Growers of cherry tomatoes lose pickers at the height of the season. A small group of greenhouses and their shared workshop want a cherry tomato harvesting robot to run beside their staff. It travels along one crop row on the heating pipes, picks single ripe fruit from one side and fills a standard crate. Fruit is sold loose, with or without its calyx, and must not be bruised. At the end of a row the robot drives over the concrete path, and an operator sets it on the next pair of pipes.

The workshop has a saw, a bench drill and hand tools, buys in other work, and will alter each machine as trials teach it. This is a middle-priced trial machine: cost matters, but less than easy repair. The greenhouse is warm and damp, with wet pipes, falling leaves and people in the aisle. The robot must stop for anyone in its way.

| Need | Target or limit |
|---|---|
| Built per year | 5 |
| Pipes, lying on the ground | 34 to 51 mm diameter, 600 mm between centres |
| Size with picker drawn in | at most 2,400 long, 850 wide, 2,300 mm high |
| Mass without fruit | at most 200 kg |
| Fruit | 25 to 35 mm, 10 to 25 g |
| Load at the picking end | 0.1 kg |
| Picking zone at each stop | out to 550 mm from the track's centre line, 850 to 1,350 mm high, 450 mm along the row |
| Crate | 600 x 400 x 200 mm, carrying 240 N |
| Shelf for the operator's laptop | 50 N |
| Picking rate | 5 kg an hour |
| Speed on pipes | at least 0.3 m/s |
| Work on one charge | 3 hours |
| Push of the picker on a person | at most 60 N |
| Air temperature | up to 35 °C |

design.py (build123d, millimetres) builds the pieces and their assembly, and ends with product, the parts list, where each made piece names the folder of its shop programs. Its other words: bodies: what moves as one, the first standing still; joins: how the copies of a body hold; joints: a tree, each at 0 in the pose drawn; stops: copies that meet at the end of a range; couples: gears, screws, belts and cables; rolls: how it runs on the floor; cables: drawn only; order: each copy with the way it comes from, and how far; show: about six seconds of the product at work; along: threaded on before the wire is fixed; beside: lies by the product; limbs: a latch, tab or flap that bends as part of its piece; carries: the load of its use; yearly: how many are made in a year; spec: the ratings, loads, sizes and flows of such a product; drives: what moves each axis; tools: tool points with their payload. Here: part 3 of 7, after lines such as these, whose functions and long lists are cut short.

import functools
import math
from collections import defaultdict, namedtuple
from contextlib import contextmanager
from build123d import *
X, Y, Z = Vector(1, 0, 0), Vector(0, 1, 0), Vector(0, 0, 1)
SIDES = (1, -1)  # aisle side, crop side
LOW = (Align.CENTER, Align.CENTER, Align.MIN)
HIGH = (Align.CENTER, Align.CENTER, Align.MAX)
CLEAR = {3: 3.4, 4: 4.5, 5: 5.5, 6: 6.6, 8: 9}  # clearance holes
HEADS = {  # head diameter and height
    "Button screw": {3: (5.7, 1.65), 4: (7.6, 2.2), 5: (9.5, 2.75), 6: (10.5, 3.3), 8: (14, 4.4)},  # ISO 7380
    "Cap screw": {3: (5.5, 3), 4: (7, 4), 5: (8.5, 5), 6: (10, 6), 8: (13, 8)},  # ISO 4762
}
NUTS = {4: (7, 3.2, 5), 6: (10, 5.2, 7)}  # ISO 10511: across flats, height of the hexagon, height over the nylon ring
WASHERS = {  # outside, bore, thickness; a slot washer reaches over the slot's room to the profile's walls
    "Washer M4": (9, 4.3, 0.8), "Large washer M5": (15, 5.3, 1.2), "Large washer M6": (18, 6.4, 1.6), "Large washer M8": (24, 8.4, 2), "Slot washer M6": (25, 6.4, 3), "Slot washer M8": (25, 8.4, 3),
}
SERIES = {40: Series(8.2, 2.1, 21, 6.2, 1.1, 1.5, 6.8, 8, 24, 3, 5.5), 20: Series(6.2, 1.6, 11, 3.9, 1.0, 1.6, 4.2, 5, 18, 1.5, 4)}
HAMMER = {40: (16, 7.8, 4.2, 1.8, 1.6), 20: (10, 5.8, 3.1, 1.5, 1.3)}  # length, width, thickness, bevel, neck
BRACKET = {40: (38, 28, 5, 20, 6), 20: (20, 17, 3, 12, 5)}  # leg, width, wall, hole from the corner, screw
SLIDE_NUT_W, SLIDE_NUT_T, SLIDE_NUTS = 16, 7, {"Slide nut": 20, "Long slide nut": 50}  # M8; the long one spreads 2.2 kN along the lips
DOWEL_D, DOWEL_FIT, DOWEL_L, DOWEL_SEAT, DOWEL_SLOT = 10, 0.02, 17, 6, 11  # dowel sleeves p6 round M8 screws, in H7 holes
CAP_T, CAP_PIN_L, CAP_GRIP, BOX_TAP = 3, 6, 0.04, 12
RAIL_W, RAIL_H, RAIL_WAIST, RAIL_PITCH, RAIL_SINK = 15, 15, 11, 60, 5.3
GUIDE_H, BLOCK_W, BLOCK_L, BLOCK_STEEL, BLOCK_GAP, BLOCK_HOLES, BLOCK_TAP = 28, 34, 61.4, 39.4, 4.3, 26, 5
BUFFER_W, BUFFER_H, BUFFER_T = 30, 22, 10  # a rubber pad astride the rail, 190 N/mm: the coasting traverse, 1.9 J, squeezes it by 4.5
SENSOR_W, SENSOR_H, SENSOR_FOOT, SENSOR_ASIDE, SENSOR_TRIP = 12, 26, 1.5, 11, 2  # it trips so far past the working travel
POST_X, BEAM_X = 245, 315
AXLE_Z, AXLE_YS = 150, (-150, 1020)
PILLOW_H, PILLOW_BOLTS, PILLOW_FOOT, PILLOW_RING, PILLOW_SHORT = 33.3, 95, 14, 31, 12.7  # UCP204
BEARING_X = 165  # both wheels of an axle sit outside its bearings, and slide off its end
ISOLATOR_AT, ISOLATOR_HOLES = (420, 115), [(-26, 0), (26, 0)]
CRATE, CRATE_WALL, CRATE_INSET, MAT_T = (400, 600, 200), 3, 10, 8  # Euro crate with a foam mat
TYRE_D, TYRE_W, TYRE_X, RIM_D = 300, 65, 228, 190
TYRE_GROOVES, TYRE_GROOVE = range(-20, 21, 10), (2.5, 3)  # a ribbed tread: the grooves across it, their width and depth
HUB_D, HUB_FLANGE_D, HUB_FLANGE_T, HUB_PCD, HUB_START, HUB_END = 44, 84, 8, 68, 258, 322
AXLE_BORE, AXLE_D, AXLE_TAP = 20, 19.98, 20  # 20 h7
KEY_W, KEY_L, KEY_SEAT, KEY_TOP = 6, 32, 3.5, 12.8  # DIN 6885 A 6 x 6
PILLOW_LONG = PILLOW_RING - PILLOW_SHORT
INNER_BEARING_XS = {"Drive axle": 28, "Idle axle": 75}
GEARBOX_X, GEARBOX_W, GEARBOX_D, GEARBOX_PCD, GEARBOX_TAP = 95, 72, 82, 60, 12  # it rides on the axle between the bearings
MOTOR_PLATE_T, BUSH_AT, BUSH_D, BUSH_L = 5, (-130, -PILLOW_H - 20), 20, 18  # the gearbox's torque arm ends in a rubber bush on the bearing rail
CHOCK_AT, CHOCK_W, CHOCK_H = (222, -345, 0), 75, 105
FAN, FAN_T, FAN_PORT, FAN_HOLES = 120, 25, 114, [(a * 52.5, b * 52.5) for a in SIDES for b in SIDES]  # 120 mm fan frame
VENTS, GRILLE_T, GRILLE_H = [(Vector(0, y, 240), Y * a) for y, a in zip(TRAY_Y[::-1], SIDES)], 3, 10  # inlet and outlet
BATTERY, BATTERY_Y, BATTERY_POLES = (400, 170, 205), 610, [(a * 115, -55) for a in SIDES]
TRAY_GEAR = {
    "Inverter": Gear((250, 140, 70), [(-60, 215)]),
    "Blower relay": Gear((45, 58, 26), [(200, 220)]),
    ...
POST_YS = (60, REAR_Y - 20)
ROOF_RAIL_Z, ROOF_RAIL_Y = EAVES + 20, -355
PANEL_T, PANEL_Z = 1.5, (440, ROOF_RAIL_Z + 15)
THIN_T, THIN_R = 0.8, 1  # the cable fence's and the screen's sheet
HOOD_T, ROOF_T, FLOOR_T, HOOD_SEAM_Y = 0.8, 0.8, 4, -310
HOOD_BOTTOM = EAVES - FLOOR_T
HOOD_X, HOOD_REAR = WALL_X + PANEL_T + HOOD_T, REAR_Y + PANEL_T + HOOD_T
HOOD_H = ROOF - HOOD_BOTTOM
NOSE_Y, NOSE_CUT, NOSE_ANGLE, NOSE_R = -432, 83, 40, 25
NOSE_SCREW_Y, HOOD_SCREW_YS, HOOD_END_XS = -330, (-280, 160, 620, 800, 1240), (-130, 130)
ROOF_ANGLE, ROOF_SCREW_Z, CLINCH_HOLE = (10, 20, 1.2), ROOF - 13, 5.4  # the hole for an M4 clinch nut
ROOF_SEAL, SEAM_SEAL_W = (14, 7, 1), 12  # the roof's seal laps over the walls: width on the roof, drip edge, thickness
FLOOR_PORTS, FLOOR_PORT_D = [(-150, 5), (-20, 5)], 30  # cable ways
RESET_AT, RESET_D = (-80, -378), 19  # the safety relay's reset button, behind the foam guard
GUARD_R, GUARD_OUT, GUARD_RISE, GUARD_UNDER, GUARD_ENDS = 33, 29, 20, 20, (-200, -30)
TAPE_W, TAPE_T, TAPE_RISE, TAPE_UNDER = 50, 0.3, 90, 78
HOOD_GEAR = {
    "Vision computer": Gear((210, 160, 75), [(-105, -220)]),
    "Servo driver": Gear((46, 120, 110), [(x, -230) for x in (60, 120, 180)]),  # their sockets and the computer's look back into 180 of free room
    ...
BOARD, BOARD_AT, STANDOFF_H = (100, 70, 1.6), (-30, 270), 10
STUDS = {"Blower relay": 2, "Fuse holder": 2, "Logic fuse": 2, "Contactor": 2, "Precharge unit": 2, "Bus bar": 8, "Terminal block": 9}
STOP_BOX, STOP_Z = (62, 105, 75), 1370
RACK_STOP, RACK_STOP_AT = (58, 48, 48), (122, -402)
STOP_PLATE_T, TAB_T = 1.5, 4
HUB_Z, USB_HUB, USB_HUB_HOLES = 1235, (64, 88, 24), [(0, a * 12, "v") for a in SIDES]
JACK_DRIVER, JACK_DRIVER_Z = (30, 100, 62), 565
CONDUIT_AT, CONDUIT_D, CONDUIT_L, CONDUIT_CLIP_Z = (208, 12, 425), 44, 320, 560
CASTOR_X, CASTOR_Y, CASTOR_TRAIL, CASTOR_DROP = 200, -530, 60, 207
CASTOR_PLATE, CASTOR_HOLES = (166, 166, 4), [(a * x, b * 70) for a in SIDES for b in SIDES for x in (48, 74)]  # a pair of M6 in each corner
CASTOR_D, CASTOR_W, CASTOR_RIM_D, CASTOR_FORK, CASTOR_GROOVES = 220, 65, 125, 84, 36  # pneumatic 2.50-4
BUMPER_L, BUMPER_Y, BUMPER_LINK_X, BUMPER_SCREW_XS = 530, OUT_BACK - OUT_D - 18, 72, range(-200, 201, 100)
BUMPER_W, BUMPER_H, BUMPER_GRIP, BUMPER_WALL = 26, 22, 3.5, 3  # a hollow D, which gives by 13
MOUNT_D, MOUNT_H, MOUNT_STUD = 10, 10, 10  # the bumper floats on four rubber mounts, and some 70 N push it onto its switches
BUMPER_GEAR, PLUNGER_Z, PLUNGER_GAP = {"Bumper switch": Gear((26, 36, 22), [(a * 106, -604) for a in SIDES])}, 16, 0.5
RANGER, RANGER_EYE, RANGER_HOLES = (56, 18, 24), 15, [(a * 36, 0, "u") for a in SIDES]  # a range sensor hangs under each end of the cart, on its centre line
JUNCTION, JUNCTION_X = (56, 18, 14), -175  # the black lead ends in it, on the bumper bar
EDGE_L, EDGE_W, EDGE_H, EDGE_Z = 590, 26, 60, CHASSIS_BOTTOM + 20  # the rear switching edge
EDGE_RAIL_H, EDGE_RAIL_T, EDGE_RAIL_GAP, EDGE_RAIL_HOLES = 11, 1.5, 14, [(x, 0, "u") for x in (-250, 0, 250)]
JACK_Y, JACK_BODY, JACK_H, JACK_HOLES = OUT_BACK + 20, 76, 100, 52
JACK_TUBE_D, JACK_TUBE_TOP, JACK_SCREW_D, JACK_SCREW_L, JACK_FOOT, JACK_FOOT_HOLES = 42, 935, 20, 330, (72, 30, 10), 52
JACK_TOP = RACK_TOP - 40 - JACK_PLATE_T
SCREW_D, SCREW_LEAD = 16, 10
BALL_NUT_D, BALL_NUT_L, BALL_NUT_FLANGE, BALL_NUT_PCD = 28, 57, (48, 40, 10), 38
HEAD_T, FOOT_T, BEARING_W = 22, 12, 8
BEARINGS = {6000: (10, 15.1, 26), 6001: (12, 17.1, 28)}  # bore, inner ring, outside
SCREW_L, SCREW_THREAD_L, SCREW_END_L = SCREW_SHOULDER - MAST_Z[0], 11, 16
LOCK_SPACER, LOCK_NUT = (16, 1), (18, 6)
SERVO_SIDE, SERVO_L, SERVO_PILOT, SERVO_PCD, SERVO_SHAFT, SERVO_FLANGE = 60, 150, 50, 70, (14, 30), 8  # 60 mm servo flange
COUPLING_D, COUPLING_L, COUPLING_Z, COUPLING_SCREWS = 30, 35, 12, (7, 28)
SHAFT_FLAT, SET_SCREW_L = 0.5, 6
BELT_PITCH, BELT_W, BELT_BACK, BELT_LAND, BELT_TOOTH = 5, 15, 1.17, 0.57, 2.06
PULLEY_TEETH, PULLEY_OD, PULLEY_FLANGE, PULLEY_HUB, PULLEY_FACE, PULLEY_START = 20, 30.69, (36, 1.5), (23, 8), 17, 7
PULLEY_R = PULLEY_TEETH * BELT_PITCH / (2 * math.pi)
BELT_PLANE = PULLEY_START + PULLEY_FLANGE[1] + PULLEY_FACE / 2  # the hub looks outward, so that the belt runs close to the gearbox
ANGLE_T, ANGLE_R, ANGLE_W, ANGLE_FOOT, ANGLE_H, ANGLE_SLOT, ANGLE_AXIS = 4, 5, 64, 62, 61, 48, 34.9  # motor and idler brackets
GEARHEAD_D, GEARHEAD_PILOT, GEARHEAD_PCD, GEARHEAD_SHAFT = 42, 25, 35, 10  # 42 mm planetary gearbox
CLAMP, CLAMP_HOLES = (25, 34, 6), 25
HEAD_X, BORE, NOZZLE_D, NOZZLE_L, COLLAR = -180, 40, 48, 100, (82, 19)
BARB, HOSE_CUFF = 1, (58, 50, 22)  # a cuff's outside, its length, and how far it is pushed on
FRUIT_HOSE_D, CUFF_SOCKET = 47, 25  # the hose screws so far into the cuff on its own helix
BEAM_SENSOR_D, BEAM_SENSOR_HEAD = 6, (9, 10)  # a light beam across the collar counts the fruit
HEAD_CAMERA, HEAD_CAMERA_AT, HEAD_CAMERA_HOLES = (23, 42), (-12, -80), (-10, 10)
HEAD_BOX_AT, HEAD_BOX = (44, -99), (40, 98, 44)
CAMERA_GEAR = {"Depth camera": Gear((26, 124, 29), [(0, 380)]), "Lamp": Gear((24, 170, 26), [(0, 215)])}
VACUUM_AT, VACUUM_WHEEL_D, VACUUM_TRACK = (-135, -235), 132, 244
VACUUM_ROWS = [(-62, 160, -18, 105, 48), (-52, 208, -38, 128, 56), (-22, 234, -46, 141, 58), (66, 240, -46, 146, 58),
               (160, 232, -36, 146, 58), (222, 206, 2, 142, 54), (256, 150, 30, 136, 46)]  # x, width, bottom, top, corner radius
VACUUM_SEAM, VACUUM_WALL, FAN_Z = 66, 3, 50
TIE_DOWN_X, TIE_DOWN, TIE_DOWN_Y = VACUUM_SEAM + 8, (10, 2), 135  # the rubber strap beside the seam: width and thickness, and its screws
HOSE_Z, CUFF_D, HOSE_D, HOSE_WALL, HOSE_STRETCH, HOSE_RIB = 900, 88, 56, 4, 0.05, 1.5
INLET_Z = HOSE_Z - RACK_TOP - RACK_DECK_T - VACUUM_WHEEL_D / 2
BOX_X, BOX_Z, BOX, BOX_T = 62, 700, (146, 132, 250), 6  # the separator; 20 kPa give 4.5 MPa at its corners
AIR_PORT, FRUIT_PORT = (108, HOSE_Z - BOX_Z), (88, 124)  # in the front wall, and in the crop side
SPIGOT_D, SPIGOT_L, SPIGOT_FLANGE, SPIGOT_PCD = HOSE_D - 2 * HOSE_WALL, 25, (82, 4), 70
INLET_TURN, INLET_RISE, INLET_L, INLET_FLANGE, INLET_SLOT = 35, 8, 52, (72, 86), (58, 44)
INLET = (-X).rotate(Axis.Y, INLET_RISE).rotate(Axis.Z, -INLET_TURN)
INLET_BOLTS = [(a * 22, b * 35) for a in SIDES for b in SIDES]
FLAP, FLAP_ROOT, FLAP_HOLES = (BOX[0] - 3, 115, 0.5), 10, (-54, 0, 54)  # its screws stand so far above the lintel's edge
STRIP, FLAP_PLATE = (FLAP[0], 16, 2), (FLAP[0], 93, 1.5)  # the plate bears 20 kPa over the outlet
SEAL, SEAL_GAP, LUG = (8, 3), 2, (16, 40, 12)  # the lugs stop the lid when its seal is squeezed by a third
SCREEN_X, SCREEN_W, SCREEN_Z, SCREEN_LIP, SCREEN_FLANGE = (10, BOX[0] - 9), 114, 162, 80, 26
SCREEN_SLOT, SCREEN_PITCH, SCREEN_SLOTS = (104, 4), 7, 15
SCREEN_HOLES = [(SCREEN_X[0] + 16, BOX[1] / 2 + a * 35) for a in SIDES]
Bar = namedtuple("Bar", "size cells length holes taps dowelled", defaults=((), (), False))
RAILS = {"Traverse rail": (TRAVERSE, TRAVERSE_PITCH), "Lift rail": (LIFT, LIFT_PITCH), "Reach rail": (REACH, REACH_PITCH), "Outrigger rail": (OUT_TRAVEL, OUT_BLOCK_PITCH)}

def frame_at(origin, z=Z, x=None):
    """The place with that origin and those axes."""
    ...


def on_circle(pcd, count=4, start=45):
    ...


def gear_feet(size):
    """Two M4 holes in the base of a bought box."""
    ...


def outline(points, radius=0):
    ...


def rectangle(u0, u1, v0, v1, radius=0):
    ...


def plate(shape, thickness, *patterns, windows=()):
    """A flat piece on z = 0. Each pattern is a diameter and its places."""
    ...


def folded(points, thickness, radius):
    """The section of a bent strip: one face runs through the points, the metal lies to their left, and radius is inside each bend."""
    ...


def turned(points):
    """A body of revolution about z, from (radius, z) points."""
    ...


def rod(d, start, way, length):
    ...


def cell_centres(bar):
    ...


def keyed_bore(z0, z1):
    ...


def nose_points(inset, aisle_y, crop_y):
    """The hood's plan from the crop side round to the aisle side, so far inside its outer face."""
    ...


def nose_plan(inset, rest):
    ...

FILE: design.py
def make_inlet_spigot():
    """Its flange lies on the separator at x = 0. Its bore opens toward the tip, so that the fruit meets no step."""
    t, tip, r = SPIGOT_FLANGE[1], frame_at(INLET * INLET_L, -INLET, Z.cross(INLET)), SPIGOT_D / 2
    with BuildPart() as spigot:
        with Locations(tip):
            Cylinder(r, 2 * INLET_L, align=LOW)
        split(bisect_by=Plane.YZ, keep=Keep.BOTTOM)
        with BuildSketch(Plane.YZ):
            RectangleRounded(*INLET_FLANGE, 10)
        extrude(amount=-t)
        with Locations(tip * Pos(0, 0, 2)):
            Cone(r - 0.5, r + BARB, 8, align=LOW)
        with Locations(tip):
            Cylinder(BORE / 2, 2 * INLET_L, align=LOW, mode=Mode.SUBTRACT)
            Cone(r - 1.3, BORE / 2 - 0.5, 14, align=LOW, mode=Mode.SUBTRACT)
        add([rod(CLEAR[4], (0, u, v), -X, t) for u, v in INLET_BOLTS], mode=Mode.SUBTRACT)
    return spigot.part


def make_screen():
    """Its slotted deck lies on z = 0; a web goes up to the lid, and a lip down behind the impact pads."""
    (x0, x1), top = SCREEN_X, BOX[2] + SEAL_GAP - SCREEN_Z
    with BuildPart() as screen:
        with BuildSketch(Plane.XZ.offset(-BOX[1] / 2)):
            add(folded([(x0 + SCREEN_FLANGE, top), (x0, top), (x0, 0), (x1, 0), (x1, -SCREEN_LIP)], THIN_T, THIN_R))
        extrude(amount=SCREEN_W / 2, both=True)
        with BuildSketch():
            with Locations(((x0 + x1) / 2, BOX[1] / 2)):
                with GridLocations(1, SCREEN_PITCH, 1, SCREEN_SLOTS):
                    SlotOverall(*SCREEN_SLOT)
        extrude(amount=THIN_T, mode=Mode.SUBTRACT)
        add([rod(CLEAR[4], (x, y, top), -Z, THIN_T) for x, y in SCREEN_HOLES], mode=Mode.SUBTRACT)
    return screen.part


def make_flap():
    w, h, t = FLAP
    return plate(rectangle(-w / 2, w / 2, STRIP[1] / 2 - h, STRIP[1] / 2, 4), t, (4.5, [(u, 0) for u in FLAP_HOLES]))


def make_flap_plate():
    w, h, t = FLAP_PLATE
    foot = STRIP[1] / 2 - FLAP[1]
    return plate(rectangle(-w / 2, w / 2, foot, foot + h, 4), t)


def make_flap_strip():
    w, h, t = STRIP
    return plate(rectangle(-w / 2, w / 2, -h / 2, h / 2, 3), t, (4.5, [(u, 0) for u in FLAP_HOLES]))


# ================================================================ bought parts, modelled simply
def make_button_screw(d, length):
    across, high = HEADS["Button screw"][d]
    with BuildPart() as screw:
        add(turned([(0, -length), (d / 2, -length), (d / 2, 0), (across / 2, 0), (0.44 * across, 0.55 * high), (0.27 * across, high), (0, high)]))
        with BuildSketch(Plane.XY.offset(high)):
            RegularPolygon(0.31 * d, 6, major_radius=False)
        extrude(amount=-0.6 * high, mode=Mode.SUBTRACT)
    return screw.part


def make_cap_screw(d, length):
    across, high = HEADS["Cap screw"][d]
    with BuildPart() as screw:
        add(turned([(0, -length), (d / 2, -length), (d / 2, 0), (across / 2, 0), (across / 2, high), (0, high)]))
        with BuildSketch(Plane.XY.offset(high)):
            RegularPolygon(0.39 * d, 6, major_radius=False)
        extrude(amount=-0.55 * high, mode=Mode.SUBTRACT)
    return screw.part


def hexagon(flats, height, bore):
    with BuildPart() as prism:
        with BuildSketch():
            RegularPolygon(flats / 2, 6, major_radius=False)
            Circle(bore / 2, mode=Mode.SUBTRACT)
        extrude(amount=height)
    return prism.part


def make_nut(d):
    flats, low, high = NUTS[d]
    with BuildPart() as nut:
        add([hexagon(flats, low, d), ring(0.94 * flats, d, low, high)])
    return nut.part


def make_lock_nut():
    return hexagon(*LOCK_NUT, 12)


def make_thumb_screw():  # DIN 464 M4 x 16
    return turned([(0, -16), (2, -16), (2, 0), (4, 0), (4, 6), (8, 6), (8, 9.5), (0, 9.5)])


def make_flange_bolt():  # DIN 6921 M8 x 25
    with BuildPart() as bolt:
        add(turned([(0, -25), (3.4, -25), (4, -24.4), (4, 0), (8.5, 0), (8.5, 1), (6.4, 2.4), (0, 2.4)]))
        with BuildSketch(Plane.XY.offset(1)):
            RegularPolygon(6.5, 6, major_radius=False)
        extrude(amount=7)
    return bolt.part


def ring(outer, bore, z0, z1):
    return turned([(bore / 2, z0), (outer / 2, z0), (outer / 2, z1), (bore / 2, z1)])


def make_washer(name):
    d, bore, t = WASHERS[name]
    return ring(d, bore, 0, t)


def make_grommet():
    r = FLOOR_PORT_D / 2 + 0.3  # it is squeezed into its hole
    return turned([(r - 3.3, -FLOOR_T - 1), (r, -FLOOR_T - 1), (r, 0), (r + 4, 0), (r + 4, 2), (r - 3.3, 2)])


def make_hood_spacer():
    return ring(18, 6.4, 0, PANEL_T)


def make_clinch_nut():
    return turned([(2, -0.9), (2.7, -0.9), (2.7, 0), (3.95, 0), (3.95, 2), (2, 2)])


def make_insert():
    return ring(5, 4, -6, 0)


def make_standoff():
    return hexagon(5.5, STANDOFF_H, 3)


def make_hammer_nut(size, d):
    """Drawn turned and tight: the slot runs along x, and z = 0 is the underside of its lips. The spring ring on its neck grips them, so that it stays put in an upright slot."""
    long, wide, thick, bevel, neck = HAMMER[size]
    with BuildPart() as nut:
        with BuildSketch(Plane.YZ):
            add(outline([(-long / 2, 0), (-long / 2, bevel - thick), (bevel - long / 2, -thick), (long / 2 - bevel, -thick), (long / 2, bevel - thick), (long / 2, 0)]))
        extrude(amount=wide / 2, both=True)
        with BuildSketch() as plan:
            Rectangle(wide, long)
            fillet([v for v in plan.vertices() if v.X * v.Y > 0], 0.45 * wide)  # two corners are round, so that it turns one way
        extrude(amount=-thick, mode=Mode.INTERSECT)
        Cylinder(SERIES[size].slot / 2, neck, align=LOW)  # neck and ring are drawn as one, as squeezed
        Hole(d / 2)
    return nut.part


def make_dowel_sleeve():
    r = (DOWEL_D + DOWEL_FIT) / 2
    return turned([(4.1, 0), (r - 0.3, 0), (r, 0.8), (r, DOWEL_L - 0.8), (r - 0.3, DOWEL_L), (4.1, DOWEL_L)])


def make_slide_nut(name):
    u, v = SLIDE_NUTS[name] / 2, SLIDE_NUT_W / 2
    return plate(rectangle(-u, u, -v, v, 1), SLIDE_NUT_T, (8, [(0, 0)]))


def make_corner_bracket(size):
    """Its legs lie along x and z."""
    leg, wide, wall, hole, d = BRACKET[size]
    web = 0.6 * wall
    with BuildPart() as bracket:
        with BuildSketch(Plane.XZ):
            add(outline([(0, 0), (leg, 0), (leg, wall), (wall, leg), (0, leg)]))
        extrude(amount=wide / 2, both=True)
        with Locations((wall, 0, wall)):
            Box(leg, wide - 2 * web, leg, align=(Align.MIN, Align.CENTER, Align.MIN), mode=Mode.SUBTRACT)
        add([rod(CLEAR[d], (hole, 0, 0), Z, wall), rod(CLEAR[d], (0, 0, hole), X, wall)], mode=Mode.SUBTRACT)
    return bracket.part


def make_end_cap(size, cells):
    """Its first pin is round; the others are blades, which leave the cores' distance free."""
    first, *others = cell_centres(Bar(size, cells, 0))
    pin = SERIES[size].core + CAP_GRIP
    with BuildPart() as cap:
        with BuildSketch():
            RectangleRounded(size * cells, size, SERIES[size].radius)
        extrude(amount=CAP_T)
        with BuildSketch():
            with Locations(*[(c, 0) for c in (first, *others)]):
                Circle(pin / 2)
            for c in others:
                with Locations(*[(c + a * 0.4 * pin, 0) for a in SIDES]):
                    Rectangle(pin / 2, pin, mode=Mode.SUBTRACT)
        extrude(amount=-CAP_PIN_L)
    return cap.part


def boxed(size, radius=3):
    """A bought box on z = 0, with two tapped holes in its base."""
    with BuildPart(mode=Mode.PRIVATE) as box:
        with BuildSketch():
            RectangleRounded(*size[:2], radius)
        extrude(amount=size[2])
        with Locations(*gear_feet(size)):
            Cylinder(2, BOX_TAP, align=LOW, mode=Mode.SUBTRACT)
    return box.part


# ---------------------------------------------------------------- wheels, bearings and wheel drives
def make_key():
    with BuildPart() as key:
        with BuildSketch():
            SlotOverall(KEY_L - 0.04, KEY_W - 0.02)
        extrude(amount=KEY_W)
    return key.part


def make_pillow_block():
    """UCP204 with its insert's outer ring: the shaft lies along z, the foot toward -x."""
    with BuildPart() as housing:
        with BuildSketch(Plane.YZ.offset(-PILLOW_H)):
            RectangleRounded(127, 38, 11)
            with GridLocations(PILLOW_BOLTS, 1, 2, 1):
                SlotOverall(18, 13, mode=Mode.SUBTRACT)
        extrude(amount=PILLOW_FOOT)
        with BuildSketch():
            Circle(31.7)
            add(outline([(7 - PILLOW_H, -35.5), (0, -31.6), (0, 31.6), (7 - PILLOW_H, 35.5)]))
        extrude(amount=13, both=True)
        add(rod(7, (0, 0, 0), Vector(0.8, 0.6, 0), 38))  # grease nipple
        Cylinder(14.15, 40, mode=Mode.SUBTRACT)
        with Locations((0, 0, 13), (0, 0, -13)):
            Cylinder(23.5, 9, mode=Mode.SUBTRACT)
    return housing.part


def make_pillow_ring():
    return ring(28.2, AXLE_BORE, PILLOW_SHORT - PILLOW_RING, PILLOW_SHORT)


def carcass(d, w, rim, shoulder):
    with BuildPart(mode=Mode.PRIVATE) as rubber:
        with BuildSketch(Plane.XZ) as section:
            add(outline([(rim / 2, -0.4 * w), (0.25 * (rim + d), -w / 2), (d / 2, -0.46 * w), (d / 2, 0.46 * w), (0.25 * (rim + d), w / 2), (rim / 2, 0.4 * w)]))
            fillet(section.vertices().sort_by(Axis.X)[-2:], shoulder)
        revolve(axis=Axis.Z)
    return rubber.part


def dished_rim(d, w, boss, z0, z1, bore):
    return turned([(bore / 2, z0), (boss / 2, z0), (boss / 2, -3), (d / 2 - 10, -3), (d / 2 - 4, -0.4 * w), (d / 2, -0.4 * w), (d / 2, 0.4 * w), (d / 2 - 4, 0.4 * w),
                   (d / 2 - 10, 3), (boss / 2, 3), (boss / 2, z1), (bore / 2, z1)])


def make_tyre():
    width, depth = TYRE_GROOVE
    with BuildPart() as tyre:
        add(carcass(TYRE_D, TYRE_W, RIM_D, 16))
        add([ring(TYRE_D + depth, TYRE_D - 2 * depth, z - width / 2, z + width / 2) for z in TYRE_GROOVES], mode=Mode.SUBTRACT)
    return tyre.part


def make_tyre_rim():
    z0, z1 = BEARING_X + PILLOW_SHORT - TYRE_X, HUB_START - TYRE_X
    with BuildPart() as rim:
        add(dished_rim(RIM_D, TYRE_W, 34, z0, z1, AXLE_BORE))
        add(keyed_bore(z0, z1), mode=Mode.SUBTRACT)
    return rim.part


def make_wheel_gearmotor():
    """A right-angle gearbox about x, with its motor, brake and encoder toward +y."""
    worm = 42
    with BuildPart() as case:
        with BuildSketch(Plane.YZ):
            add(rectangle(-45, 55, -15, worm + 38, 8))
            Circle(GEARBOX_D / 2)
            Circle(17.6, mode=Mode.SUBTRACT)
        extrude(amount=GEARBOX_W / 2, both=True)
        with BuildSketch(Plane.XZ.offset(-55)):
            with Locations((0, worm)):
                RectangleRounded(GEARBOX_W, GEARBOX_W, 10)
        extrude(amount=-95)
        add([rod(66, (0, 150, worm), Y, 36), rod(54, (0, 186, worm), Y, 22)])
        with Locations((0, 168, worm + 40)):  # the brake's hand release
            Box(14, 5, 20)
        with Locations((0, 110, worm + 42)):
            Box(30, 40, 12)
        add([rod(6, (a * GEARBOX_W / 2, u, v), -X * a, GEARBOX_TAP) for a in SIDES for u, v in on_circle(GEARBOX_PCD)], mode=Mode.SUBTRACT)
    return case.part

def make_gearmotor_sleeve():
    z0, z1 = INNER_BEARING_XS["Drive axle"] + PILLOW_SHORT - GEARBOX_X, BEARING_X - PILLOW_LONG - GEARBOX_X
    with BuildPart() as sleeve:
        add(ring(35, AXLE_BORE, z0, z1))
        add(keyed_bore(z0, z1), mode=Mode.SUBTRACT)
    return sleeve.part


def make_bush():
    return ring(BUSH_D + 0.5, 10, 6, BUSH_L - 1)  # it is squeezed into the torque arm's eye


def make_bush_sleeve():
    return turned([(3.2, 0), (9, 0), (9, 3), (5, 3), (5, BUSH_L), (3.2, BUSH_L)])


def make_chock():
    with BuildPart() as chock:
        with BuildSketch(Plane.YZ):
            add(outline([(0, 0), (140, 0), (140, 8), (48, CHOCK_H), (28, CHOCK_H)]))
            with Locations((AXLE_YS[0] - CHOCK_AT[1], AXLE_Z)):
                Circle(TYRE_D / 2 + 3, mode=Mode.SUBTRACT)
        extrude(amount=CHOCK_W / 2, both=True)
        with Locations(*[Location((a * 17, 14, CHOCK_H / 2), (-15, 0, 0)) for a in SIDES]):
            Box(24, 8, 0.75 * CHOCK_H, mode=Mode.SUBTRACT)
    return chock.part


def make_castor_plate():
    w, d, t = CASTOR_PLATE
    with BuildPart() as top:
        with BuildSketch():
            RectangleRounded(w, d, 10)
            with Locations(*CASTOR_HOLES):
                Circle(CLEAR[6] / 2, mode=Mode.SUBTRACT)
        extrude(amount=-t)
        add(turned([(0, -t), (48, -t), (48, -18), (10, -18), (10, -32), (16, -32), (16, -36), (0, -36)]))  # swivel race and king pin
    return top.part


def make_castor_fork():
    half, crown, skin = CASTOR_FORK / 2, -62, 4
    with BuildPart() as fork:
        with BuildSketch(Plane.YZ):
            add(outline([(-70, crown), (-CASTOR_TRAIL - 20, -CASTOR_DROP - 18), (-CASTOR_TRAIL + 18, -CASTOR_DROP - 18), (58, crown - 30), (58, crown)], 8))
        extrude(amount=half + skin, both=True)
        with Locations((0, 0, crown - skin)):
            Box(2 * half, 200, 200, align=HIGH, mode=Mode.SUBTRACT)
        add(turned([(10.1, -18.1), (46, -18.1), (44, crown), (40, crown), (40, -31.9), (10.1, -31.9)]))
        add(rod(12, (-half - 18, -CASTOR_TRAIL, -CASTOR_DROP), X, 2 * half + 36))
        for a in SIDES:
            with BuildSketch(Plane((a * (half + skin), -CASTOR_TRAIL, -CASTOR_DROP), z_dir=X * a)):
                RegularPolygon(11, 6)
            extrude(amount=10)
            add(rod(8, (a * (half + skin - 1), -52, crown - 24), Y, 88))  # pressed rib
    return fork.part


def make_castor_tyre():
    with BuildPart() as tyre:
        add(carcass(CASTOR_D, CASTOR_W, CASTOR_RIM_D, 24))  # round shoulders, so that it swivels on a narrow crown
        with PolarLocations(CASTOR_D / 2, CASTOR_GROOVES, start_angle=180 / CASTOR_GROOVES):
            Box(6, 4, CASTOR_W, mode=Mode.SUBTRACT)
    return tyre.part


def make_castor_rim():
    return dished_rim(CASTOR_RIM_D, CASTOR_W, 36, 0.3 - CASTOR_FORK / 2, CASTOR_FORK / 2 - 0.3, 12.1)


def make_bumper():
    """A hollow rubber strip along x, its nose toward +z."""
    with BuildPart() as edge:
        for inset, foot, mode in ((0, 0, Mode.ADD), (BUMPER_WALL, BUMPER_GRIP, Mode.SUBTRACT)):
            with BuildSketch(Plane.YZ) as section:
                add(rectangle(inset - BUMPER_W / 2, BUMPER_W / 2 - inset, foot, BUMPER_H - inset))
                fillet(section.vertices().sort_by(Axis.Y)[-2:], BUMPER_H / 2 - inset)
            extrude(amount=BUMPER_L / 2, both=True, mode=mode)
        with Locations(*[(x, 0, BUMPER_H) for x in BUMPER_SCREW_XS]):
            CounterBoreHole(2.25, 4.2, BUMPER_H - BUMPER_GRIP)
    return edge.part


def make_bumper_mount():
    r, top = MOUNT_D / 2, MOUNT_H + MOUNT_STUD
    return turned([(0, -MOUNT_STUD), (2, -MOUNT_STUD), (2, 0), (r, 0), (r, MOUNT_H), (2, MOUNT_H), (2, top), (0, top)])


def make_bumper_switch():
    return boxed(BUMPER_GEAR["Bumper switch"].size)


def make_switch_plunger():
    (_, depth, _), places = BUMPER_GEAR["Bumper switch"]
    with BuildPart() as plunger:
        add(rod(7, (0, -depth / 2, PLUNGER_Z), -Y, places[0][1] - depth / 2 - BUMPER_Y - 10 - PLUNGER_GAP))
    return plunger.part


def slot_box(size):
    """A bought box on z = 0, with a tab at each end along x."""
    w, d, h = size
    with BuildPart(mode=Mode.PRIVATE) as box:
        add(plate(rectangle(-w / 2 - 16, w / 2 + 16, -d / 2, d / 2, 3), TAB_T, (CLEAR[5], RANGER_HOLES)))
        Box(w, d, h, align=LOW)
    return box.part


def make_range_sensor():
    """Its two transducers look toward -y."""
    w, d, _ = RANGER
    with BuildPart() as sensor:
        add(slot_box(RANGER))
        add([rod(12, (a * w / 4, -d / 2, RANGER_EYE), Y, 1.5) for a in SIDES], mode=Mode.SUBTRACT)
    return sensor.part


def make_bumper_junction():
    return slot_box(JUNCTION)


def make_edge_rail():
    """A C-rail along x, open toward +z."""
    w, t = EDGE_W / 2, EDGE_RAIL_T
    with BuildPart() as rail:
        with BuildSketch(Plane.YZ):
            add(rectangle(-w, w, 0, EDGE_RAIL_H))
            add([rectangle(t - w, w - t, t, EDGE_RAIL_H - t), rectangle(-EDGE_RAIL_GAP / 2, EDGE_RAIL_GAP / 2, t, EDGE_RAIL_H)], mode=Mode.SUBTRACT)
        extrude(amount=EDGE_L / 2, both=True)
        with Locations(*[p[:2] for p in EDGE_RAIL_HOLES]):
            Hole(CLEAR[5] / 2)
    return rail.part


def make_switching_edge():
    """Its foot slides into the C-rail over the screws' heads; the sealed contact chamber runs along its nose."""
    w, t = EDGE_W / 2, EDGE_RAIL_T
    with BuildPart() as edge:
        with BuildSketch(Plane.YZ) as section:
            add(rectangle(-w, w, EDGE_RAIL_H, EDGE_H))
            fillet(section.vertices().sort_by(Axis.Y)[-2:], w - 1)
            add([rectangle(t - w, w - t, 5.5, EDGE_RAIL_H - t), rectangle(-EDGE_RAIL_GAP / 2, EDGE_RAIL_GAP / 2, 5.5, EDGE_RAIL_H)])
            add(rectangle(2 - w, w - 2, EDGE_RAIL_H + 2, EDGE_H - 14, 3), mode=Mode.SUBTRACT)
        extrude(amount=EDGE_L / 2, both=True)
    return edge.part


# ---------------------------------------------------------------- the outrigger's jack: z = 0 is the top of its gearbox
JACK_MOTOR_AT = (0, 52, -128)


def make_jack_gearbox():
    with BuildPart() as case:
        with BuildSketch():
            RectangleRounded(JACK_BODY, JACK_BODY, 8)
        extrude(amount=-0.8 * JACK_H)
        Cylinder(28, JACK_H, align=HIGH)
        with Locations((0, JACK_MOTOR_AT[1] + 3, -50)):
            Box(50, 56, 108, align=HIGH)
        Cylinder(JACK_SCREW_D / 2 + 0.1, JACK_H, align=HIGH, mode=Mode.SUBTRACT)
        with GridLocations(JACK_HOLES, JACK_HOLES, 2, 2):
            Cylinder(3, 14, align=HIGH, mode=Mode.SUBTRACT)
    return case.part


def make_jack_motor():
    with BuildPart() as motor:
        with BuildSketch(Plane.YZ.offset(25)):
            RectangleRounded(70, 70, 12)
        extrude(amount=30)
        add([rod(68, (55, 0, 0), X, 88), rod(50, (143, 0, 0), X, 16)])
    return motor.part


def make_jack_tube():
    r, top = JACK_TUBE_D / 2, JACK_TUBE_TOP - JACK_TOP
    return turned([(r - 2, 0), (r - 0.8, 0), (r - 0.8, top - 22), (r, top - 22), (r, top), (0, top), (0, top - 3), (r - 2, top - 3)])


def make_jack_screw():
    w, d, t = JACK_FOOT
    with BuildPart() as screw:
        add(plate(rectangle(-w / 2, w / 2, -d / 2, d / 2, 4), t, (6.6, [(a * JACK_FOOT_HOLES / 2, 0) for a in SIDES])))
        Box(d + 4, d, 45, align=LOW)
        Cylinder(JACK_SCREW_D / 2, JACK_SCREW_L, align=LOW)
    return screw.part


# ---------------------------------------------------------------- guides: the rail runs along x on z = 0
def rail_length(name):
    (low, high), pitch = RAILS[name]
    return int(high - low + pitch + BLOCK_L + 2 * BUFFER_T - 1)  # it runs on under the buffers, up to the stops


def rail_holes(name):
    count = int((rail_length(name) - 12) // RAIL_PITCH) + 1
    return [RAIL_PITCH * (k - (count - 1) / 2) for k in range(count)]


def rail_prism(length, play):
    w, n, h = RAIL_W / 2 + play, RAIL_WAIST / 2 + play, RAIL_H
    half = [(w, -play), (w, 0.45 * h), (n, 0.58 * h), (n, 0.68 * h), (w, 0.8 * h), (w, h + play)]
    with BuildPart(mode=Mode.PRIVATE) as bar:
        with BuildSketch(Plane.YZ):
            add(outline(half + [(-u, v) for u, v in half[::-1]]))
        extrude(amount=length / 2, both=True)
    return bar.part


def make_rail(name):
    with BuildPart() as rail:
        add(rail_prism(rail_length(name), 0))
        with Locations(*[(u, 0, RAIL_H) for u in rail_holes(name)]):
            CounterBoreHole(2.25, 3.75, RAIL_SINK)
    return rail.part


def make_guide_block():
    with BuildPart() as block:
        with Locations((0, 0, BLOCK_GAP)):
            Box(BLOCK_STEEL, BLOCK_W, GUIDE_H - BLOCK_GAP, align=LOW)
            Box(BLOCK_L, BLOCK_W - 1, GUIDE_H - BLOCK_GAP - 1.2, align=LOW)  # end caps with wipers
        add(rail_prism(BLOCK_L, 0.03), mode=Mode.SUBTRACT)
        with Locations((0, 0, GUIDE_H)):
            with GridLocations(BLOCK_HOLES, BLOCK_HOLES, 2, 2):
                Cylinder(2, BLOCK_TAP, align=HIGH, mode=Mode.SUBTRACT)
    return block.part


def make_limit_sensor():
    """Its screw is at the origin, in a foot so thin that a guide block passes over it."""
    with BuildPart() as sensor:
        add(plate(rectangle(-SENSOR_W / 2, SENSOR_W / 2, -7, SENSOR_ASIDE), SENSOR_FOOT, (CLEAR[4], [(0, 0)])))
        with Locations((0, SENSOR_ASIDE)):
            Box(SENSOR_W, SENSOR_W, SENSOR_H, align=LOW)
    return sensor.part


# ---------------------------------------------------------------- belt drives: the shaft lies along z, and z = 0 is the gearbox's face
def make_belt_servo():
    with BuildPart() as case:
        Cylinder(GEARHEAD_PILOT / 2, 2, align=LOW)
        Cylinder(GEARHEAD_D / 2, 42, align=HIGH)  # planetary stage
        for top, length, side in ((-42, 14, 42), (-56, 62, 40), (-118, 24, 38)):  # adapter, motor, encoder
            with BuildSketch(Plane.XY.offset(top)):
                RectangleRounded(side, side, 5)
            extrude(amount=-length)
        with Locations((23, 0, -118)):  # sockets for power and encoder
            Box(10, 20, 36)
        with Locations((0, 0, 2)):
            Cylinder(GEARHEAD_SHAFT / 2 + 0.05, 26, align=HIGH, mode=Mode.SUBTRACT)
        with Locations(*on_circle(GEARHEAD_PCD)):
            Cylinder(2, 9, align=HIGH, mode=Mode.SUBTRACT)
    return case.part


def make_belt_servo_shaft():
    with BuildPart() as shaft:
        add(rod(GEARHEAD_SHAFT - 0.02, (0, 0, -23.9), Z, 58.9))
        with Locations((GEARHEAD_SHAFT / 2, 0, 5)):  # flat for the set screw
            Box(2 * SHAFT_FLAT, GEARHEAD_SHAFT, 30, align=LOW, mode=Mode.SUBTRACT)
    return shaft.part


def toothed_wheel(bore):
    (flange, t), z0 = PULLEY_FLANGE, BELT_PLANE - PULLEY_FACE / 2
    with BuildPart(mode=Mode.PRIVATE) as wheel:
        with BuildSketch(Plane.XY.offset(z0)):
            Circle(PULLEY_OD / 2)
            with PolarLocations(PULLEY_OD / 2, PULLEY_TEETH):
                Rectangle(4.3, 3.1, mode=Mode.SUBTRACT)
        extrude(amount=PULLEY_FACE)
        with Locations((0, 0, z0 - t), (0, 0, z0 + PULLEY_FACE)):
            Cylinder(flange / 2, t, align=LOW)
        Cylinder(bore / 2, 100, mode=Mode.SUBTRACT)
    return wheel.part


HUB_FOOT = 2 * BELT_PLANE - PULLEY_START
SET_SCREW_Z = HUB_FOOT + PULLEY_HUB[1] / 2


def make_pulley():
    with BuildPart() as pulley:
        add(toothed_wheel(GEARHEAD_SHAFT))
        add(ring(PULLEY_HUB[0], GEARHEAD_SHAFT, HUB_FOOT, HUB_FOOT + PULLEY_HUB[1]))
        add(rod(4, (0, 0, SET_SCREW_Z), X, PULLEY_HUB[0]), mode=Mode.SUBTRACT)
    return pulley.part


def make_set_screw():
    return turned([(0, -SET_SCREW_L), (1.5, -SET_SCREW_L), (2, 0.5 - SET_SCREW_L), (2, 0), (1, 0), (1, -2), (0, -2)])


def make_idler():
    return toothed_wheel(12.1)


IDLER_END = BELT_PLANE + PULLEY_FACE / 2 + PULLEY_FLANGE[1] + 2


def make_idler_sleeve():
    low = 2 * BELT_PLANE - IDLER_END + 1.9
    return turned([(3.1, ANGLE_T), (8, ANGLE_T), (8, low), (6, low), (6, IDLER_END - 1.9), (8, IDLER_END - 1.9), (8, IDLER_END), (3.1, IDLER_END)])


def make_belt(span):
    """An endless belt round a pulley at the origin and one at x = span; its teeth are left off."""
    with BuildPart() as belt:
        with BuildSketch():
            with Locations((span / 2, 0)):
                SlotCenterToCenter(span, 2 * (PULLEY_R + BELT_BACK))
                SlotCenterToCenter(span, 2 * (PULLEY_R - BELT_LAND), mode=Mode.SUBTRACT)
        extrude(amount=BELT_W / 2, both=True)
    return belt.part


def make_belt_clamp():
    """The belt runs along x under it, with its back on z = 0."""
    with BuildPart() as clamp:
        Box(*CLAMP, align=LOW)
        Box(CLAMP[0], BELT_W + 0.4, BELT_BACK + BELT_LAND + 0.02, align=LOW, mode=Mode.SUBTRACT)
        with GridLocations(1, CLAMP_HOLES, 1, 2):
            Hole(2.25, 2 * CLAMP[2])
    return clamp.part


# ---------------------------------------------------------------- lift drive
def make_ball_screw():
    """Its upper shoulder is z = 0, and its lower journal is 10 k6. The ball track is left off."""
    journal, r = 2 * BEARING_W + SCREW_THREAD_L, SCREW_D / 2
    with BuildPart() as screw:
        add(turned([(0, -SCREW_L - BEARING_W - 2), (5.005, -SCREW_L - BEARING_W - 2), (5.005, -SCREW_L), (r, -SCREW_L), (r, 0), (6, 0), (6, journal), (5, journal),
                    (5, journal + SCREW_END_L), (0, journal + SCREW_END_L)]))
        with Locations((-5, 0, journal + 2)):  # flat for the set screw
            Box(2 * SHAFT_FLAT, 10, SCREW_END_L, align=LOW, mode=Mode.SUBTRACT)
    return screw.part


def make_ball_nut():
    d, flats, t = BALL_NUT_FLANGE
    with BuildPart() as nut:
        Cylinder(d / 2, t, align=HIGH)
        Box(flats, d, t, align=HIGH, mode=Mode.INTERSECT)
        Cylinder(BALL_NUT_D / 2 - 0.01, BALL_NUT_L - t, align=LOW)
        with Locations(*on_circle(BALL_NUT_PCD)):
            Hole(2.75)
        Hole(SCREW_D / 2 + 0.1)
    return nut.part


def make_bearing_inner(size):
    bore, middle, _ = BEARINGS[size]
    return ring(middle, bore, 0, BEARING_W)


def make_bearing_outer(size):
    _, middle, outside = BEARINGS[size]
    return ring(outside, middle + 0.1, 0, BEARING_W)


def make_lock_spacer():
    return ring(LOCK_SPACER[0], 12.1, 0, LOCK_SPACER[1])


def make_coupling():
    with BuildPart() as coupling:
        add(ring(COUPLING_D, 10, 0, COUPLING_L))
        with Locations((0, 0, COUPLING_L)):
            Hole(SERVO_SHAFT[0] / 2, COUPLING_L / 2)
        add(ring(COUPLING_D + 1, COUPLING_D - 4, COUPLING_L / 2 - 3, COUPLING_L / 2 + 3), mode=Mode.SUBTRACT)
        add([rod(4, (0, 0, z), -X, COUPLING_D) for z in COUPLING_SCREWS], mode=Mode.SUBTRACT)
    return coupling.part


def make_lift_servo():
    """Its flange stands on z = 0, with motor, brake and encoder above."""
    with BuildPart() as case:
        Cylinder(SERVO_PILOT / 2 - 0.01, 3, align=HIGH)
        with BuildSketch():
            RectangleRounded(SERVO_SIDE, SERVO_SIDE, 4)
            with Locations(*on_circle(SERVO_PCD)):
                Circle(2.75, mode=Mode.SUBTRACT)
        extrude(amount=SERVO_FLANGE)
        with BuildSketch(Plane.XY.offset(SERVO_FLANGE)):
            Rectangle(SERVO_SIDE, SERVO_SIDE)
            with GridLocations(SERVO_SIDE, SERVO_SIDE, 2, 2):
                RectangleRounded(21, 21, 5, mode=Mode.SUBTRACT)
        extrude(amount=SERVO_L - SERVO_FLANGE - 26)
        Cylinder(27, SERVO_L, align=LOW)
        with Locations((-SERVO_SIDE / 2, 0, 95)):  # sockets for power, brake and encoder
            Box(20, 24, 44)
        add(rod(SERVO_SHAFT[0] + 0.1, (0, 0, -3), Z, 43), mode=Mode.SUBTRACT)
    return case.part


def make_lift_servo_shaft():
    d, length = SERVO_SHAFT
    with BuildPart() as shaft:
        add(rod(d, (0, 0, -length), Z, length + 39.9))
        with Locations((-d / 2, 0, -length)):  # flat for the set screw
            Box(2 * SHAFT_FLAT, d, 20, align=LOW, mode=Mode.SUBTRACT)
    return shaft.part


# ---------------------------------------------------------------- the vacuum cleaner: its origin is the middle of its axle
@functools.cache
def vacuum_body(wall):
    sections = []
    for k, (x, width, bottom, top, radius) in enumerate(VACUUM_ROWS):
        shift = wall * ((k == 0) - (k == len(VACUUM_ROWS) - 1))
        sections.append(Plane.YZ.offset(x + shift) * rectangle(wall - width / 2, width / 2 - wall, bottom + wall, top - wall, radius - wall))
    return Solid.make_loft([face.outer_wire() for face in sections])


def make_vacuum_housing():
    with BuildPart() as housing:
        add(vacuum_body(0))
        add(rod(40, (0, -VACUUM_TRACK / 2, 0), Y, VACUUM_TRACK))
        add(vacuum_body(VACUUM_WALL), mode=Mode.SUBTRACT)
        split(bisect_by=Plane.YZ.offset(VACUUM_SEAM), keep=Keep.BOTTOM)
        with Locations(*[(VACUUM_ROWS[0][0], a * 42, z) for a in SIDES for z in (22, 34, 46, 58, 70)]):  # exhaust
            Box(12, 30, 5, mode=Mode.SUBTRACT)
    return housing.part


def make_vacuum_lid():
    nose = VACUUM_ROWS[-1][0]
    with BuildPart() as lid:
        add(vacuum_body(0))
        with BuildSketch(Plane((222, 0, 100), x_dir=(1, 0, 0.85), z_dir=(-0.85, 0, 1))):  # carrying handle
            RectangleRounded(200, 160, 34)
            RectangleRounded(164, 124, 16, mode=Mode.SUBTRACT)
            Rectangle(200, 200, align=(Align.MIN, Align.CENTER), mode=Mode.INTERSECT)
        extrude(amount=8, both=True)
        add(rod(CUFF_D - 2 * HOSE_WALL, (nose - 1, 0, INLET_Z), X, 17))
        add(rod(30, (150, 0, -VACUUM_WHEEL_D / 2), Z, 45))  # front foot
        add(vacuum_body(VACUUM_WALL), mode=Mode.SUBTRACT)
        add(rod(BORE + 8, (nose - 10, 0, INLET_Z), X, 30), mode=Mode.SUBTRACT)
        split(bisect_by=Plane.YZ.offset(VACUUM_SEAM), keep=Keep.TOP)
        with BuildSketch(Plane.YZ.offset(VACUUM_SEAM)):  # the seam
            x, width, bottom, top, radius = VACUUM_ROWS[3]
            Rectangle(600, 600)
            add(rectangle(1.5 - width / 2, width / 2 - 1.5, bottom + 1.5, top - 1.5, radius - 1.5), mode=Mode.SUBTRACT)
        extrude(amount=2.5, mode=Mode.SUBTRACT)
    return lid.part


def make_vacuum_wheel():
    r = VACUUM_WHEEL_D / 2
    return turned([(0, 0), (r, 0), (r, 11), (r - 3, 14), (r - 4, 12), (r - 5, 14), (0, 16)])


def make_vacuum_motor():
    """Along z from the housing's back wall, with the fan's shroud at its front."""
    return turned([(0, 0), (22, 0), (22, 8), (40, 12), (40, 70), (58, 74), (58, 100), (22, 106), (22, 104), (56, 98), (56, 76), (5.05, 76), (5.05, 30), (0, 30)])


def make_vacuum_fan():
    with BuildPart() as fan:
        add(turned([(0, 30.1), (5, 30.1), (5, 78), (52, 78), (52, 80), (9, 80), (6, 92), (0, 92)]))
        with Locations((0, 0, 80)):
            with PolarLocations(33, 9):
                Box(34, 1.5, 12, rotation=(0, 0, 35), align=LOW)
    return fan.part


HOSE_START = Vector(VACUUM_AT[0] + VACUUM_ROWS[-1][0] + 1, VACUUM_AT[1], HOSE_Z)
HOSE_END = Vector(BOX_X + AIR_PORT[0], POST_YS[0] + 20 - SPIGOT_FLANGE[1] - 1, HOSE_Z)


def make_vacuum_hose():
    """From the vacuum cleaner's inlet round behind the shelf leg to the separator."""
    end, cuff, rings = HOSE_END - HOSE_START, 20, 56
    path = Edge.make_spline([Vector(cuff, 0), Vector(86, 30), Vector(116, 115), Vector(84, 206), end - Y * SPIGOT_L], [X, Y])
    spots = [(Vector(), X, CUFF_D)] + [(path @ (k / rings), path % (k / rings), HOSE_D + (CUFF_D - HOSE_D) * max(0, 1 - 2 * k / rings)) for k in range(rings + 1)] + [(end, Y, HOSE_D)]
    bores = [(d - 2 * HOSE_WALL) / (1 if 1 < k <= rings else 1 + HOSE_STRETCH) for k, (_, _, d) in enumerate(spots)]  # both cuffs are stretched on
    ribs = [d + 2 * HOSE_RIB * (k % 2 == 0 and 0.35 * rings < k < rings - 2) for k, (_, _, d) in enumerate(spots)]
    outside, inside = [[Wire.make_circle(d / 2, Plane(at, x_dir=Z, z_dir=way)) for (at, way, _), d in zip(spots, ds)] for ds in (ribs, bores)]
    skins = [face for hoops in (outside, inside) for face in Shell.make_loft(hoops, ruled=True).faces()]
    return Part([Solid(Shell(skins + [Face(outside[k], [inside[k]]) for k in (0, -1)])).fix()])


def make_hose_cuff():
    """Stretched on the spigot at one end; the hose's socket is at the other, with its helical groove left off."""
    (d, length, grip), seat, socket = HOSE_CUFF, SPIGOT_D / (1 + HOSE_STRETCH) / 2, FRUIT_HOSE_D / 2
    floor = length - CUFF_SOCKET
    return turned([(seat, 0), (d / 2, 0), (d / 2, length), (socket, length), (socket, floor), (BORE / 2, floor), (BORE / 2, grip), (seat, grip)])


def make_tie_down():
    """Over the vacuum cleaner, with an eye in each foot. It is drawn as stretched, from 480 to 640, which gives 14 N in each leg."""
    (w, t), (_, width, _, top, radius), deck = TIE_DOWN, VACUUM_ROWS[3], -VACUUM_WHEEL_D / 2
    with BuildPart() as strap:
        with BuildSketch(Plane.YZ):
            add(rectangle(-TIE_DOWN_Y - 10, TIE_DOWN_Y + 10, deck, deck + t))
            for grow, mode in ((t - 0.5, Mode.ADD), (-0.5, Mode.SUBTRACT)):
                add(rectangle(-width / 2 - grow, width / 2 + grow, 3 * deck, top + grow, radius + grow), mode=mode)
            add(rectangle(-width, width, 4 * deck, deck), mode=Mode.SUBTRACT)
        extrude(amount=w / 2, both=True)
        add([rod(CLEAR[4], (0, a * TIE_DOWN_Y, deck), Z, t) for a in SIDES], mode=Mode.SUBTRACT)
    return strap.part


def make_conduit():
    r, ribs = CONDUIT_D / 2, CONDUIT_L // 10
    return turned([(r - 4, CONDUIT_L), (r - 4, 0)] + [(r - dip, 10 * k + z) for k in range(ribs) for dip, z in ((0, 0), (0, 5), (2.5, 7.5))] + [(r, CONDUIT_L)])


def make_conduit_clip():
    """About the conduit, with its tab on the post."""
    u, v = POST_X - CONDUIT_AT[0], POST_YS[0] - 20 - CONDUIT_AT[1]
    with BuildPart() as clip:
        with BuildSketch():
            Circle(CONDUIT_D / 2 + 2)
            add(rectangle(0, u + 10, v - 4, v))
            add(rectangle(0, 8, 0, v))
            Circle(CONDUIT_D / 2, mode=Mode.SUBTRACT)
        extrude(amount=9, both=True)
        add(rod(CLEAR[6], (u, v, 0), -Y, 4), mode=Mode.SUBTRACT)
    return clip.part


def make_crate():
    w, d, h = CRATE
    with BuildPart() as crate:
        with BuildSketch():
            RectangleRounded(w - 2 * CRATE_INSET, d - 2 * CRATE_INSET, 14)
        extrude(amount=h)
        with BuildSketch(Plane.XY.offset(h - 18), Plane.XY):  # rims
            RectangleRounded(w, d, 18)
        extrude(amount=18)
        with BuildSketch(Plane.XY.offset(CRATE_WALL)):
            RectangleRounded(w - 2 * (CRATE_INSET + CRATE_WALL), d - 2 * (CRATE_INSET + CRATE_WALL), 11)
        extrude(amount=h, mode=Mode.SUBTRACT)
        with Locations((0, 0, 0.45 * h)):
            with GridLocations(1, 48, 1, 11):
                Box(w, 12, 0.45 * h, mode=Mode.SUBTRACT)
            with GridLocations(48, 1, 7, 1):
                Box(12, d, 0.45 * h, mode=Mode.SUBTRACT)
        with Locations((0, 0, h - 36)):  # hand holes
            Box(110, d, 26, mode=Mode.SUBTRACT)
    return crate.part


# ---------------------------------------------------------------- the hood's seals and foam guard
def make_roof_seal():
    """Stuck round the roof's top, z = 0. It covers the joint, and drips outside the walls."""
    w, drip, t = ROOF_SEAL

    def plan(inset):
        return nose_plan(inset, [(a * (HOOD_X - inset), HOOD_REAR - inset) for a in SIDES])

    with BuildPart() as seal:
        for inset, height in ((w, t), (0, -drip)):
            with BuildSketch():
                add(plan(-t))
                add(plan(inset), mode=Mode.SUBTRACT)
            extrude(amount=height)
    return seal.part


def make_seam_seal():
    """Its web fills the gap between the hood's nose and side, whose inner face is x = 0; its flange is stuck behind them, up to the roof's angle."""
    with BuildPart() as seal:
        Box(HOOD_T, 1, HOOD_H, align=(Align.MIN, Align.CENTER, Align.MIN))
        Box(1, SEAM_SEAL_W, HOOD_H - ROOF_ANGLE[1] - 2, align=(Align.MAX, Align.CENTER, Align.MIN))
    return seal.part


def guard_section(grow):
    """Across the hood's lower edge: outward, and up."""
    with BuildSketch(mode=Mode.PRIVATE) as section:
        with Locations((GUARD_OUT - GUARD_R, GUARD_RISE)):
            Circle(GUARD_R + grow)
        add(rectangle(-100, 0, 0, 100), mode=Mode.SUBTRACT)
        add(rectangle(-100, -GUARD_UNDER, -100, 100), mode=Mode.SUBTRACT)
    return section.sketch


def make_foam_guard():
    points = nose_points(0, *GUARD_ENDS)
    with BuildPart() as foam:
        with BuildLine() as path:
            FilletPolyline(*points, radius=NOSE_R)
        with BuildSketch(Plane(points[0], x_dir=-X, z_dir=Y)):
            add(guard_section(0))
        sweep(path=path.line)
        add([rod(12, (-HOOD_X - 3.5, y, ROOF_RAIL_Z - HOOD_BOTTOM), X, 2 * HOOD_X + 7) for y in (NOSE_SCREW_Y, HOOD_SCREW_YS[0])], mode=Mode.SUBTRACT)  # it gives way at the screw heads
    return foam.part


def make_tape():
    """Down the hood, round the foam, and on under the hood's floor."""
    heel = GUARD_RISE - math.sqrt(GUARD_R ** 2 - (GUARD_UNDER + GUARD_OUT - GUARD_R) ** 2) - TAPE_T
    with BuildPart() as tape:
        with BuildSketch(Plane.XZ):
            add(guard_section(TAPE_T))
            add([rectangle(0, TAPE_T, GUARD_RISE, TAPE_RISE), rectangle(-GUARD_UNDER - TAPE_T, -GUARD_UNDER, heel, 0), rectangle(-TAPE_UNDER, -GUARD_UNDER, -TAPE_T, 0)])
            add(guard_section(0), mode=Mode.SUBTRACT)
        extrude(amount=TAPE_W / 2, both=True)
    return tape.part


# ---------------------------------------------------------------- electrics
def make_battery():
    w, d, h = BATTERY
    with BuildPart() as battery:
        Box(w, d, h, align=LOW)
        fillet(battery.edges().filter_by(Axis.Z), 8)
        with Locations(*[(u, v, h) for u, v in BATTERY_POLES]):
            Cylinder(11, 8, align=LOW)
    return battery.part


def finned(size, count):
    w, d, h = size
    with BuildPart() as box:
        add(boxed(size))
        with Locations((0, 0, h)):
            with GridLocations(w / (count + 1), 1, count, 1):
                Box(0.55 * w / (count + 1), d, 0.5 * h, mode=Mode.SUBTRACT)
    return box.part


def with_studs(size, count):
    w, d, h = size
    with BuildPart() as box:
        add(boxed((w, d, h - 10)))
        with Locations((0, 0, h - 10)):
            with GridLocations(1, 0.8 * d / count, 1, count) if d >= w else GridLocations(0.8 * w / count, 1, count, 1):
                Cylinder(4, 10, align=LOW)
    return box.part


def with_sockets(size, count):
    w, d, h = size
    with BuildPart() as box:
        add(boxed(size))
        with Locations((0, d / 2, h / 2)):
            with GridLocations(0.9 * w / count, 1, count, 1):
                Box(0.65 * w / count, 8, 0.5 * h, mode=Mode.SUBTRACT)
    return box.part


def make_inverter():
    return finned(TRAY_GEAR["Inverter"].size, 9)


def make_tub_fan():
    """Its frame stands on z = 0. Frame and rotor are drawn as one."""
    with BuildPart() as fan:
        add(plate(rectangle(-FAN / 2, FAN / 2, -FAN / 2, FAN / 2, 6), FAN_T, (FAN_PORT + 2, [(0, 0)]), (CLEAR[4], FAN_HOLES)))
        Cylinder(21, FAN_T - 2, align=LOW)
        with PolarLocations(39.5, 4, 45):  # struts
            Box(42, 5, 3, align=LOW)
        with Locations((0, 0, 14)):
            with PolarLocations(37, 7):
                Box(36, 22, 1.5, rotation=(40, 0, 0))
    return fan.part


def make_filter_grille():
    """Its flange stands on z = 0. The mat behind its slots is left off."""
    with BuildPart() as grille:
        add(plate(rectangle(-FAN / 2, FAN / 2, -FAN / 2, FAN / 2, 6), GRILLE_T, (CLEAR[4], FAN_HOLES)))
        Cylinder(FAN_PORT / 2 + 2, GRILLE_H, align=LOW)
        Cylinder(FAN_PORT / 2, GRILLE_H - 2, align=LOW, mode=Mode.SUBTRACT)
        with BuildSketch():
            with GridLocations(1, 8, 1, 13):
                Rectangle(FAN, 5.5)
            Circle(FAN_PORT / 2 - 1, mode=Mode.INTERSECT)
        extrude(amount=GRILLE_H, mode=Mode.SUBTRACT)
    return grille.part


def make_blower_relay():
    return with_studs(TRAY_GEAR["Blower relay"].size, STUDS["Blower relay"])


def make_fuse_holder():
    return with_studs(TRAY_GEAR["Fuse holder"].size, STUDS["Fuse holder"])


def make_logic_fuse():
    return with_studs(TRAY_GEAR["Logic fuse"].size, STUDS["Logic fuse"])


def make_reset_button():
    """Its head seats on z = 0. Head and button are drawn as one."""
    r = RESET_D / 2
    return turned([(0, -30), (r - 1, -30), (r - 1, -16), (r, -16), (r, 0), (11, 0), (11, 1.2), (10.2, 2), (7.25, 2), (7.25, 2.3), (0, 2.3)])


def make_reset_nut():
    return hexagon(22, 3, RESET_D)


def make_contactor():
    return with_studs(TRAY_GEAR["Contactor"].size, STUDS["Contactor"])


def make_precharge_unit():
    return with_studs(TRAY_GEAR["Precharge unit"].size, STUDS["Precharge unit"])


def make_bus_bar():
    return with_studs(TRAY_GEAR["Bus bar"].size, STUDS["Bus bar"])


def make_wheel_driver():
    return finned(TRAY_GEAR["Wheel driver"].size, 9)


def make_vision_computer():
    return finned(HOOD_GEAR["Vision computer"].size, 16)


DRIVER_SOCKETS = {"supply": (-11, 30), "motor": (11, 30), "network": (-11, 80), "limits": (11, 80)}  # across and up its rear face


def make_servo_driver():
    size = HOOD_GEAR["Servo driver"].size
    with BuildPart() as driver:
        add(boxed(size))
        with Locations(*[(u, size[1] / 2, v) for u, v in DRIVER_SOCKETS.values()]):
            Box(15, 8, 26, mode=Mode.SUBTRACT)
    return driver.part


def make_network_switch():
    return with_sockets(HOOD_GEAR["Network switch"].size, 5)


def make_converter():
    return finned(HOOD_GEAR["Converter"].size, 7)


def make_safety_relay():
    return with_sockets(HOOD_GEAR["Safety relay"].size, 2)


def make_terminal_block():
    return with_studs(HOOD_GEAR["Terminal block"].size, STUDS["Terminal block"])


def with_lenses(size, count, d):
    with BuildPart() as box:
        add(boxed(size, 6))
        add([rod(d, (-size[0] / 2, 0.75 * size[1] * ((k + 0.5) / count - 0.5), size[2] / 2), X, 1.5) for k in range(count)], mode=Mode.SUBTRACT)
    return box.part


def make_depth_camera():
    return with_lenses(CAMERA_GEAR["Depth camera"].size, 4, 11)


def make_lamp():
    return with_lenses(CAMERA_GEAR["Lamp"].size, 6, 16)


def make_head_camera():
    """Its side lies on z = 0, and it looks toward -x."""
    length, side = HEAD_CAMERA
    with BuildPart() as camera:
        with BuildSketch(Plane.YZ):
            add(rectangle(-side / 2, side / 2, 0, side, 5))
        extrude(amount=length / 2, both=True)
        add([rod(9, (-length / 2, 0, side / 2 + a * 9), X, 1.5) for a in SIDES] + [rod(4, (0, v, 0), Z, 8) for v in HEAD_CAMERA_HOLES], mode=Mode.SUBTRACT)
    return camera.part


def make_head_box():
    return with_sockets(HEAD_BOX, 2)


def make_beam_sensor():
    r, (head, high) = BEAM_SENSOR_D / 2, BEAM_SENSOR_HEAD
    return turned([(0, -10), (r, -10), (r, 0), (head / 2, 0), (head / 2, high), (0, high)])


def make_isolator():
    """Its face lies behind the skirt at z = 0."""
    with BuildPart() as switch:
        Box(68, 68, 40, align=HIGH)
        Cylinder(16, 14, align=LOW)
        Box(10, 31, 26, align=LOW)
        with Locations(*ISOLATOR_HOLES):
            Cylinder(2, 10, align=HIGH, mode=Mode.SUBTRACT)
    return switch.part


def make_charge_socket():
    with BuildPart() as socket:
        Box(68, 44, 30, align=LOW)
        Cylinder(17, 8, align=HIGH)
        with Locations((7, 0, -8), (-7, 0, -8)):
            Cylinder(3, 14, align=LOW, mode=Mode.SUBTRACT)
        with Locations(*ISOLATOR_HOLES):
            Cylinder(2, 10, align=LOW, mode=Mode.SUBTRACT)
    return socket.part


def tab_holes(size):
    return [(0, a * (size[1] / 2 + 10), "v") for a in SIDES]


def tabbed(size):
    """A bought box on z = 0 with a tab at each end along y."""
    w, d, h = size
    with BuildPart(mode=Mode.PRIVATE) as box:
        add(plate(rectangle(-12, 12, -d / 2 - 20, d / 2 + 20, 4), TAB_T, (CLEAR[5], tab_holes(size))))
        with BuildSketch():
            RectangleRounded(w, d, 5)
        extrude(amount=h)
    return box.part

def make_stop_box():
    w, d, h = STOP_BOX
    with BuildPart() as box:
        add(tabbed(STOP_BOX))
        with BuildSketch(Plane.XY.offset(h - 18)):  # the lid's seam
            Rectangle(w + 2, d + 2)
            RectangleRounded(w - 2, d - 2, 4, mode=Mode.SUBTRACT)
        extrude(amount=1, mode=Mode.SUBTRACT)
    return box.part


def make_stop_plate():
    return plate(rectangle(-22, 22, -22, 22, 5), STOP_PLATE_T)


def make_stop_button():
    with BuildPart() as button:
        add(turned([(0, 0), (14.5, 0), (14.5, 11), (10, 11), (10, 17), (20, 17), (20, 34), (0, 34)]))
        fillet(button.edges().group_by(Axis.Z)[-1], 7)
    return button.part


def make_rack_stop_box():
    return boxed(RACK_STOP, 5)


def make_jack_driver():
    return tabbed(JACK_DRIVER)


def make_usb_hub():
    """Its tab lies on the post at the origin."""
    w, d, h = USB_HUB
    with BuildPart() as hub:
        add(plate(rectangle(-20, 10, -22, 22, 4), TAB_T, (CLEAR[5], USB_HUB_HOLES)))
        extrude(rectangle(-16 - w, -16, -d / 2, d / 2, 5), amount=h, dir=Z)
    return hub.part
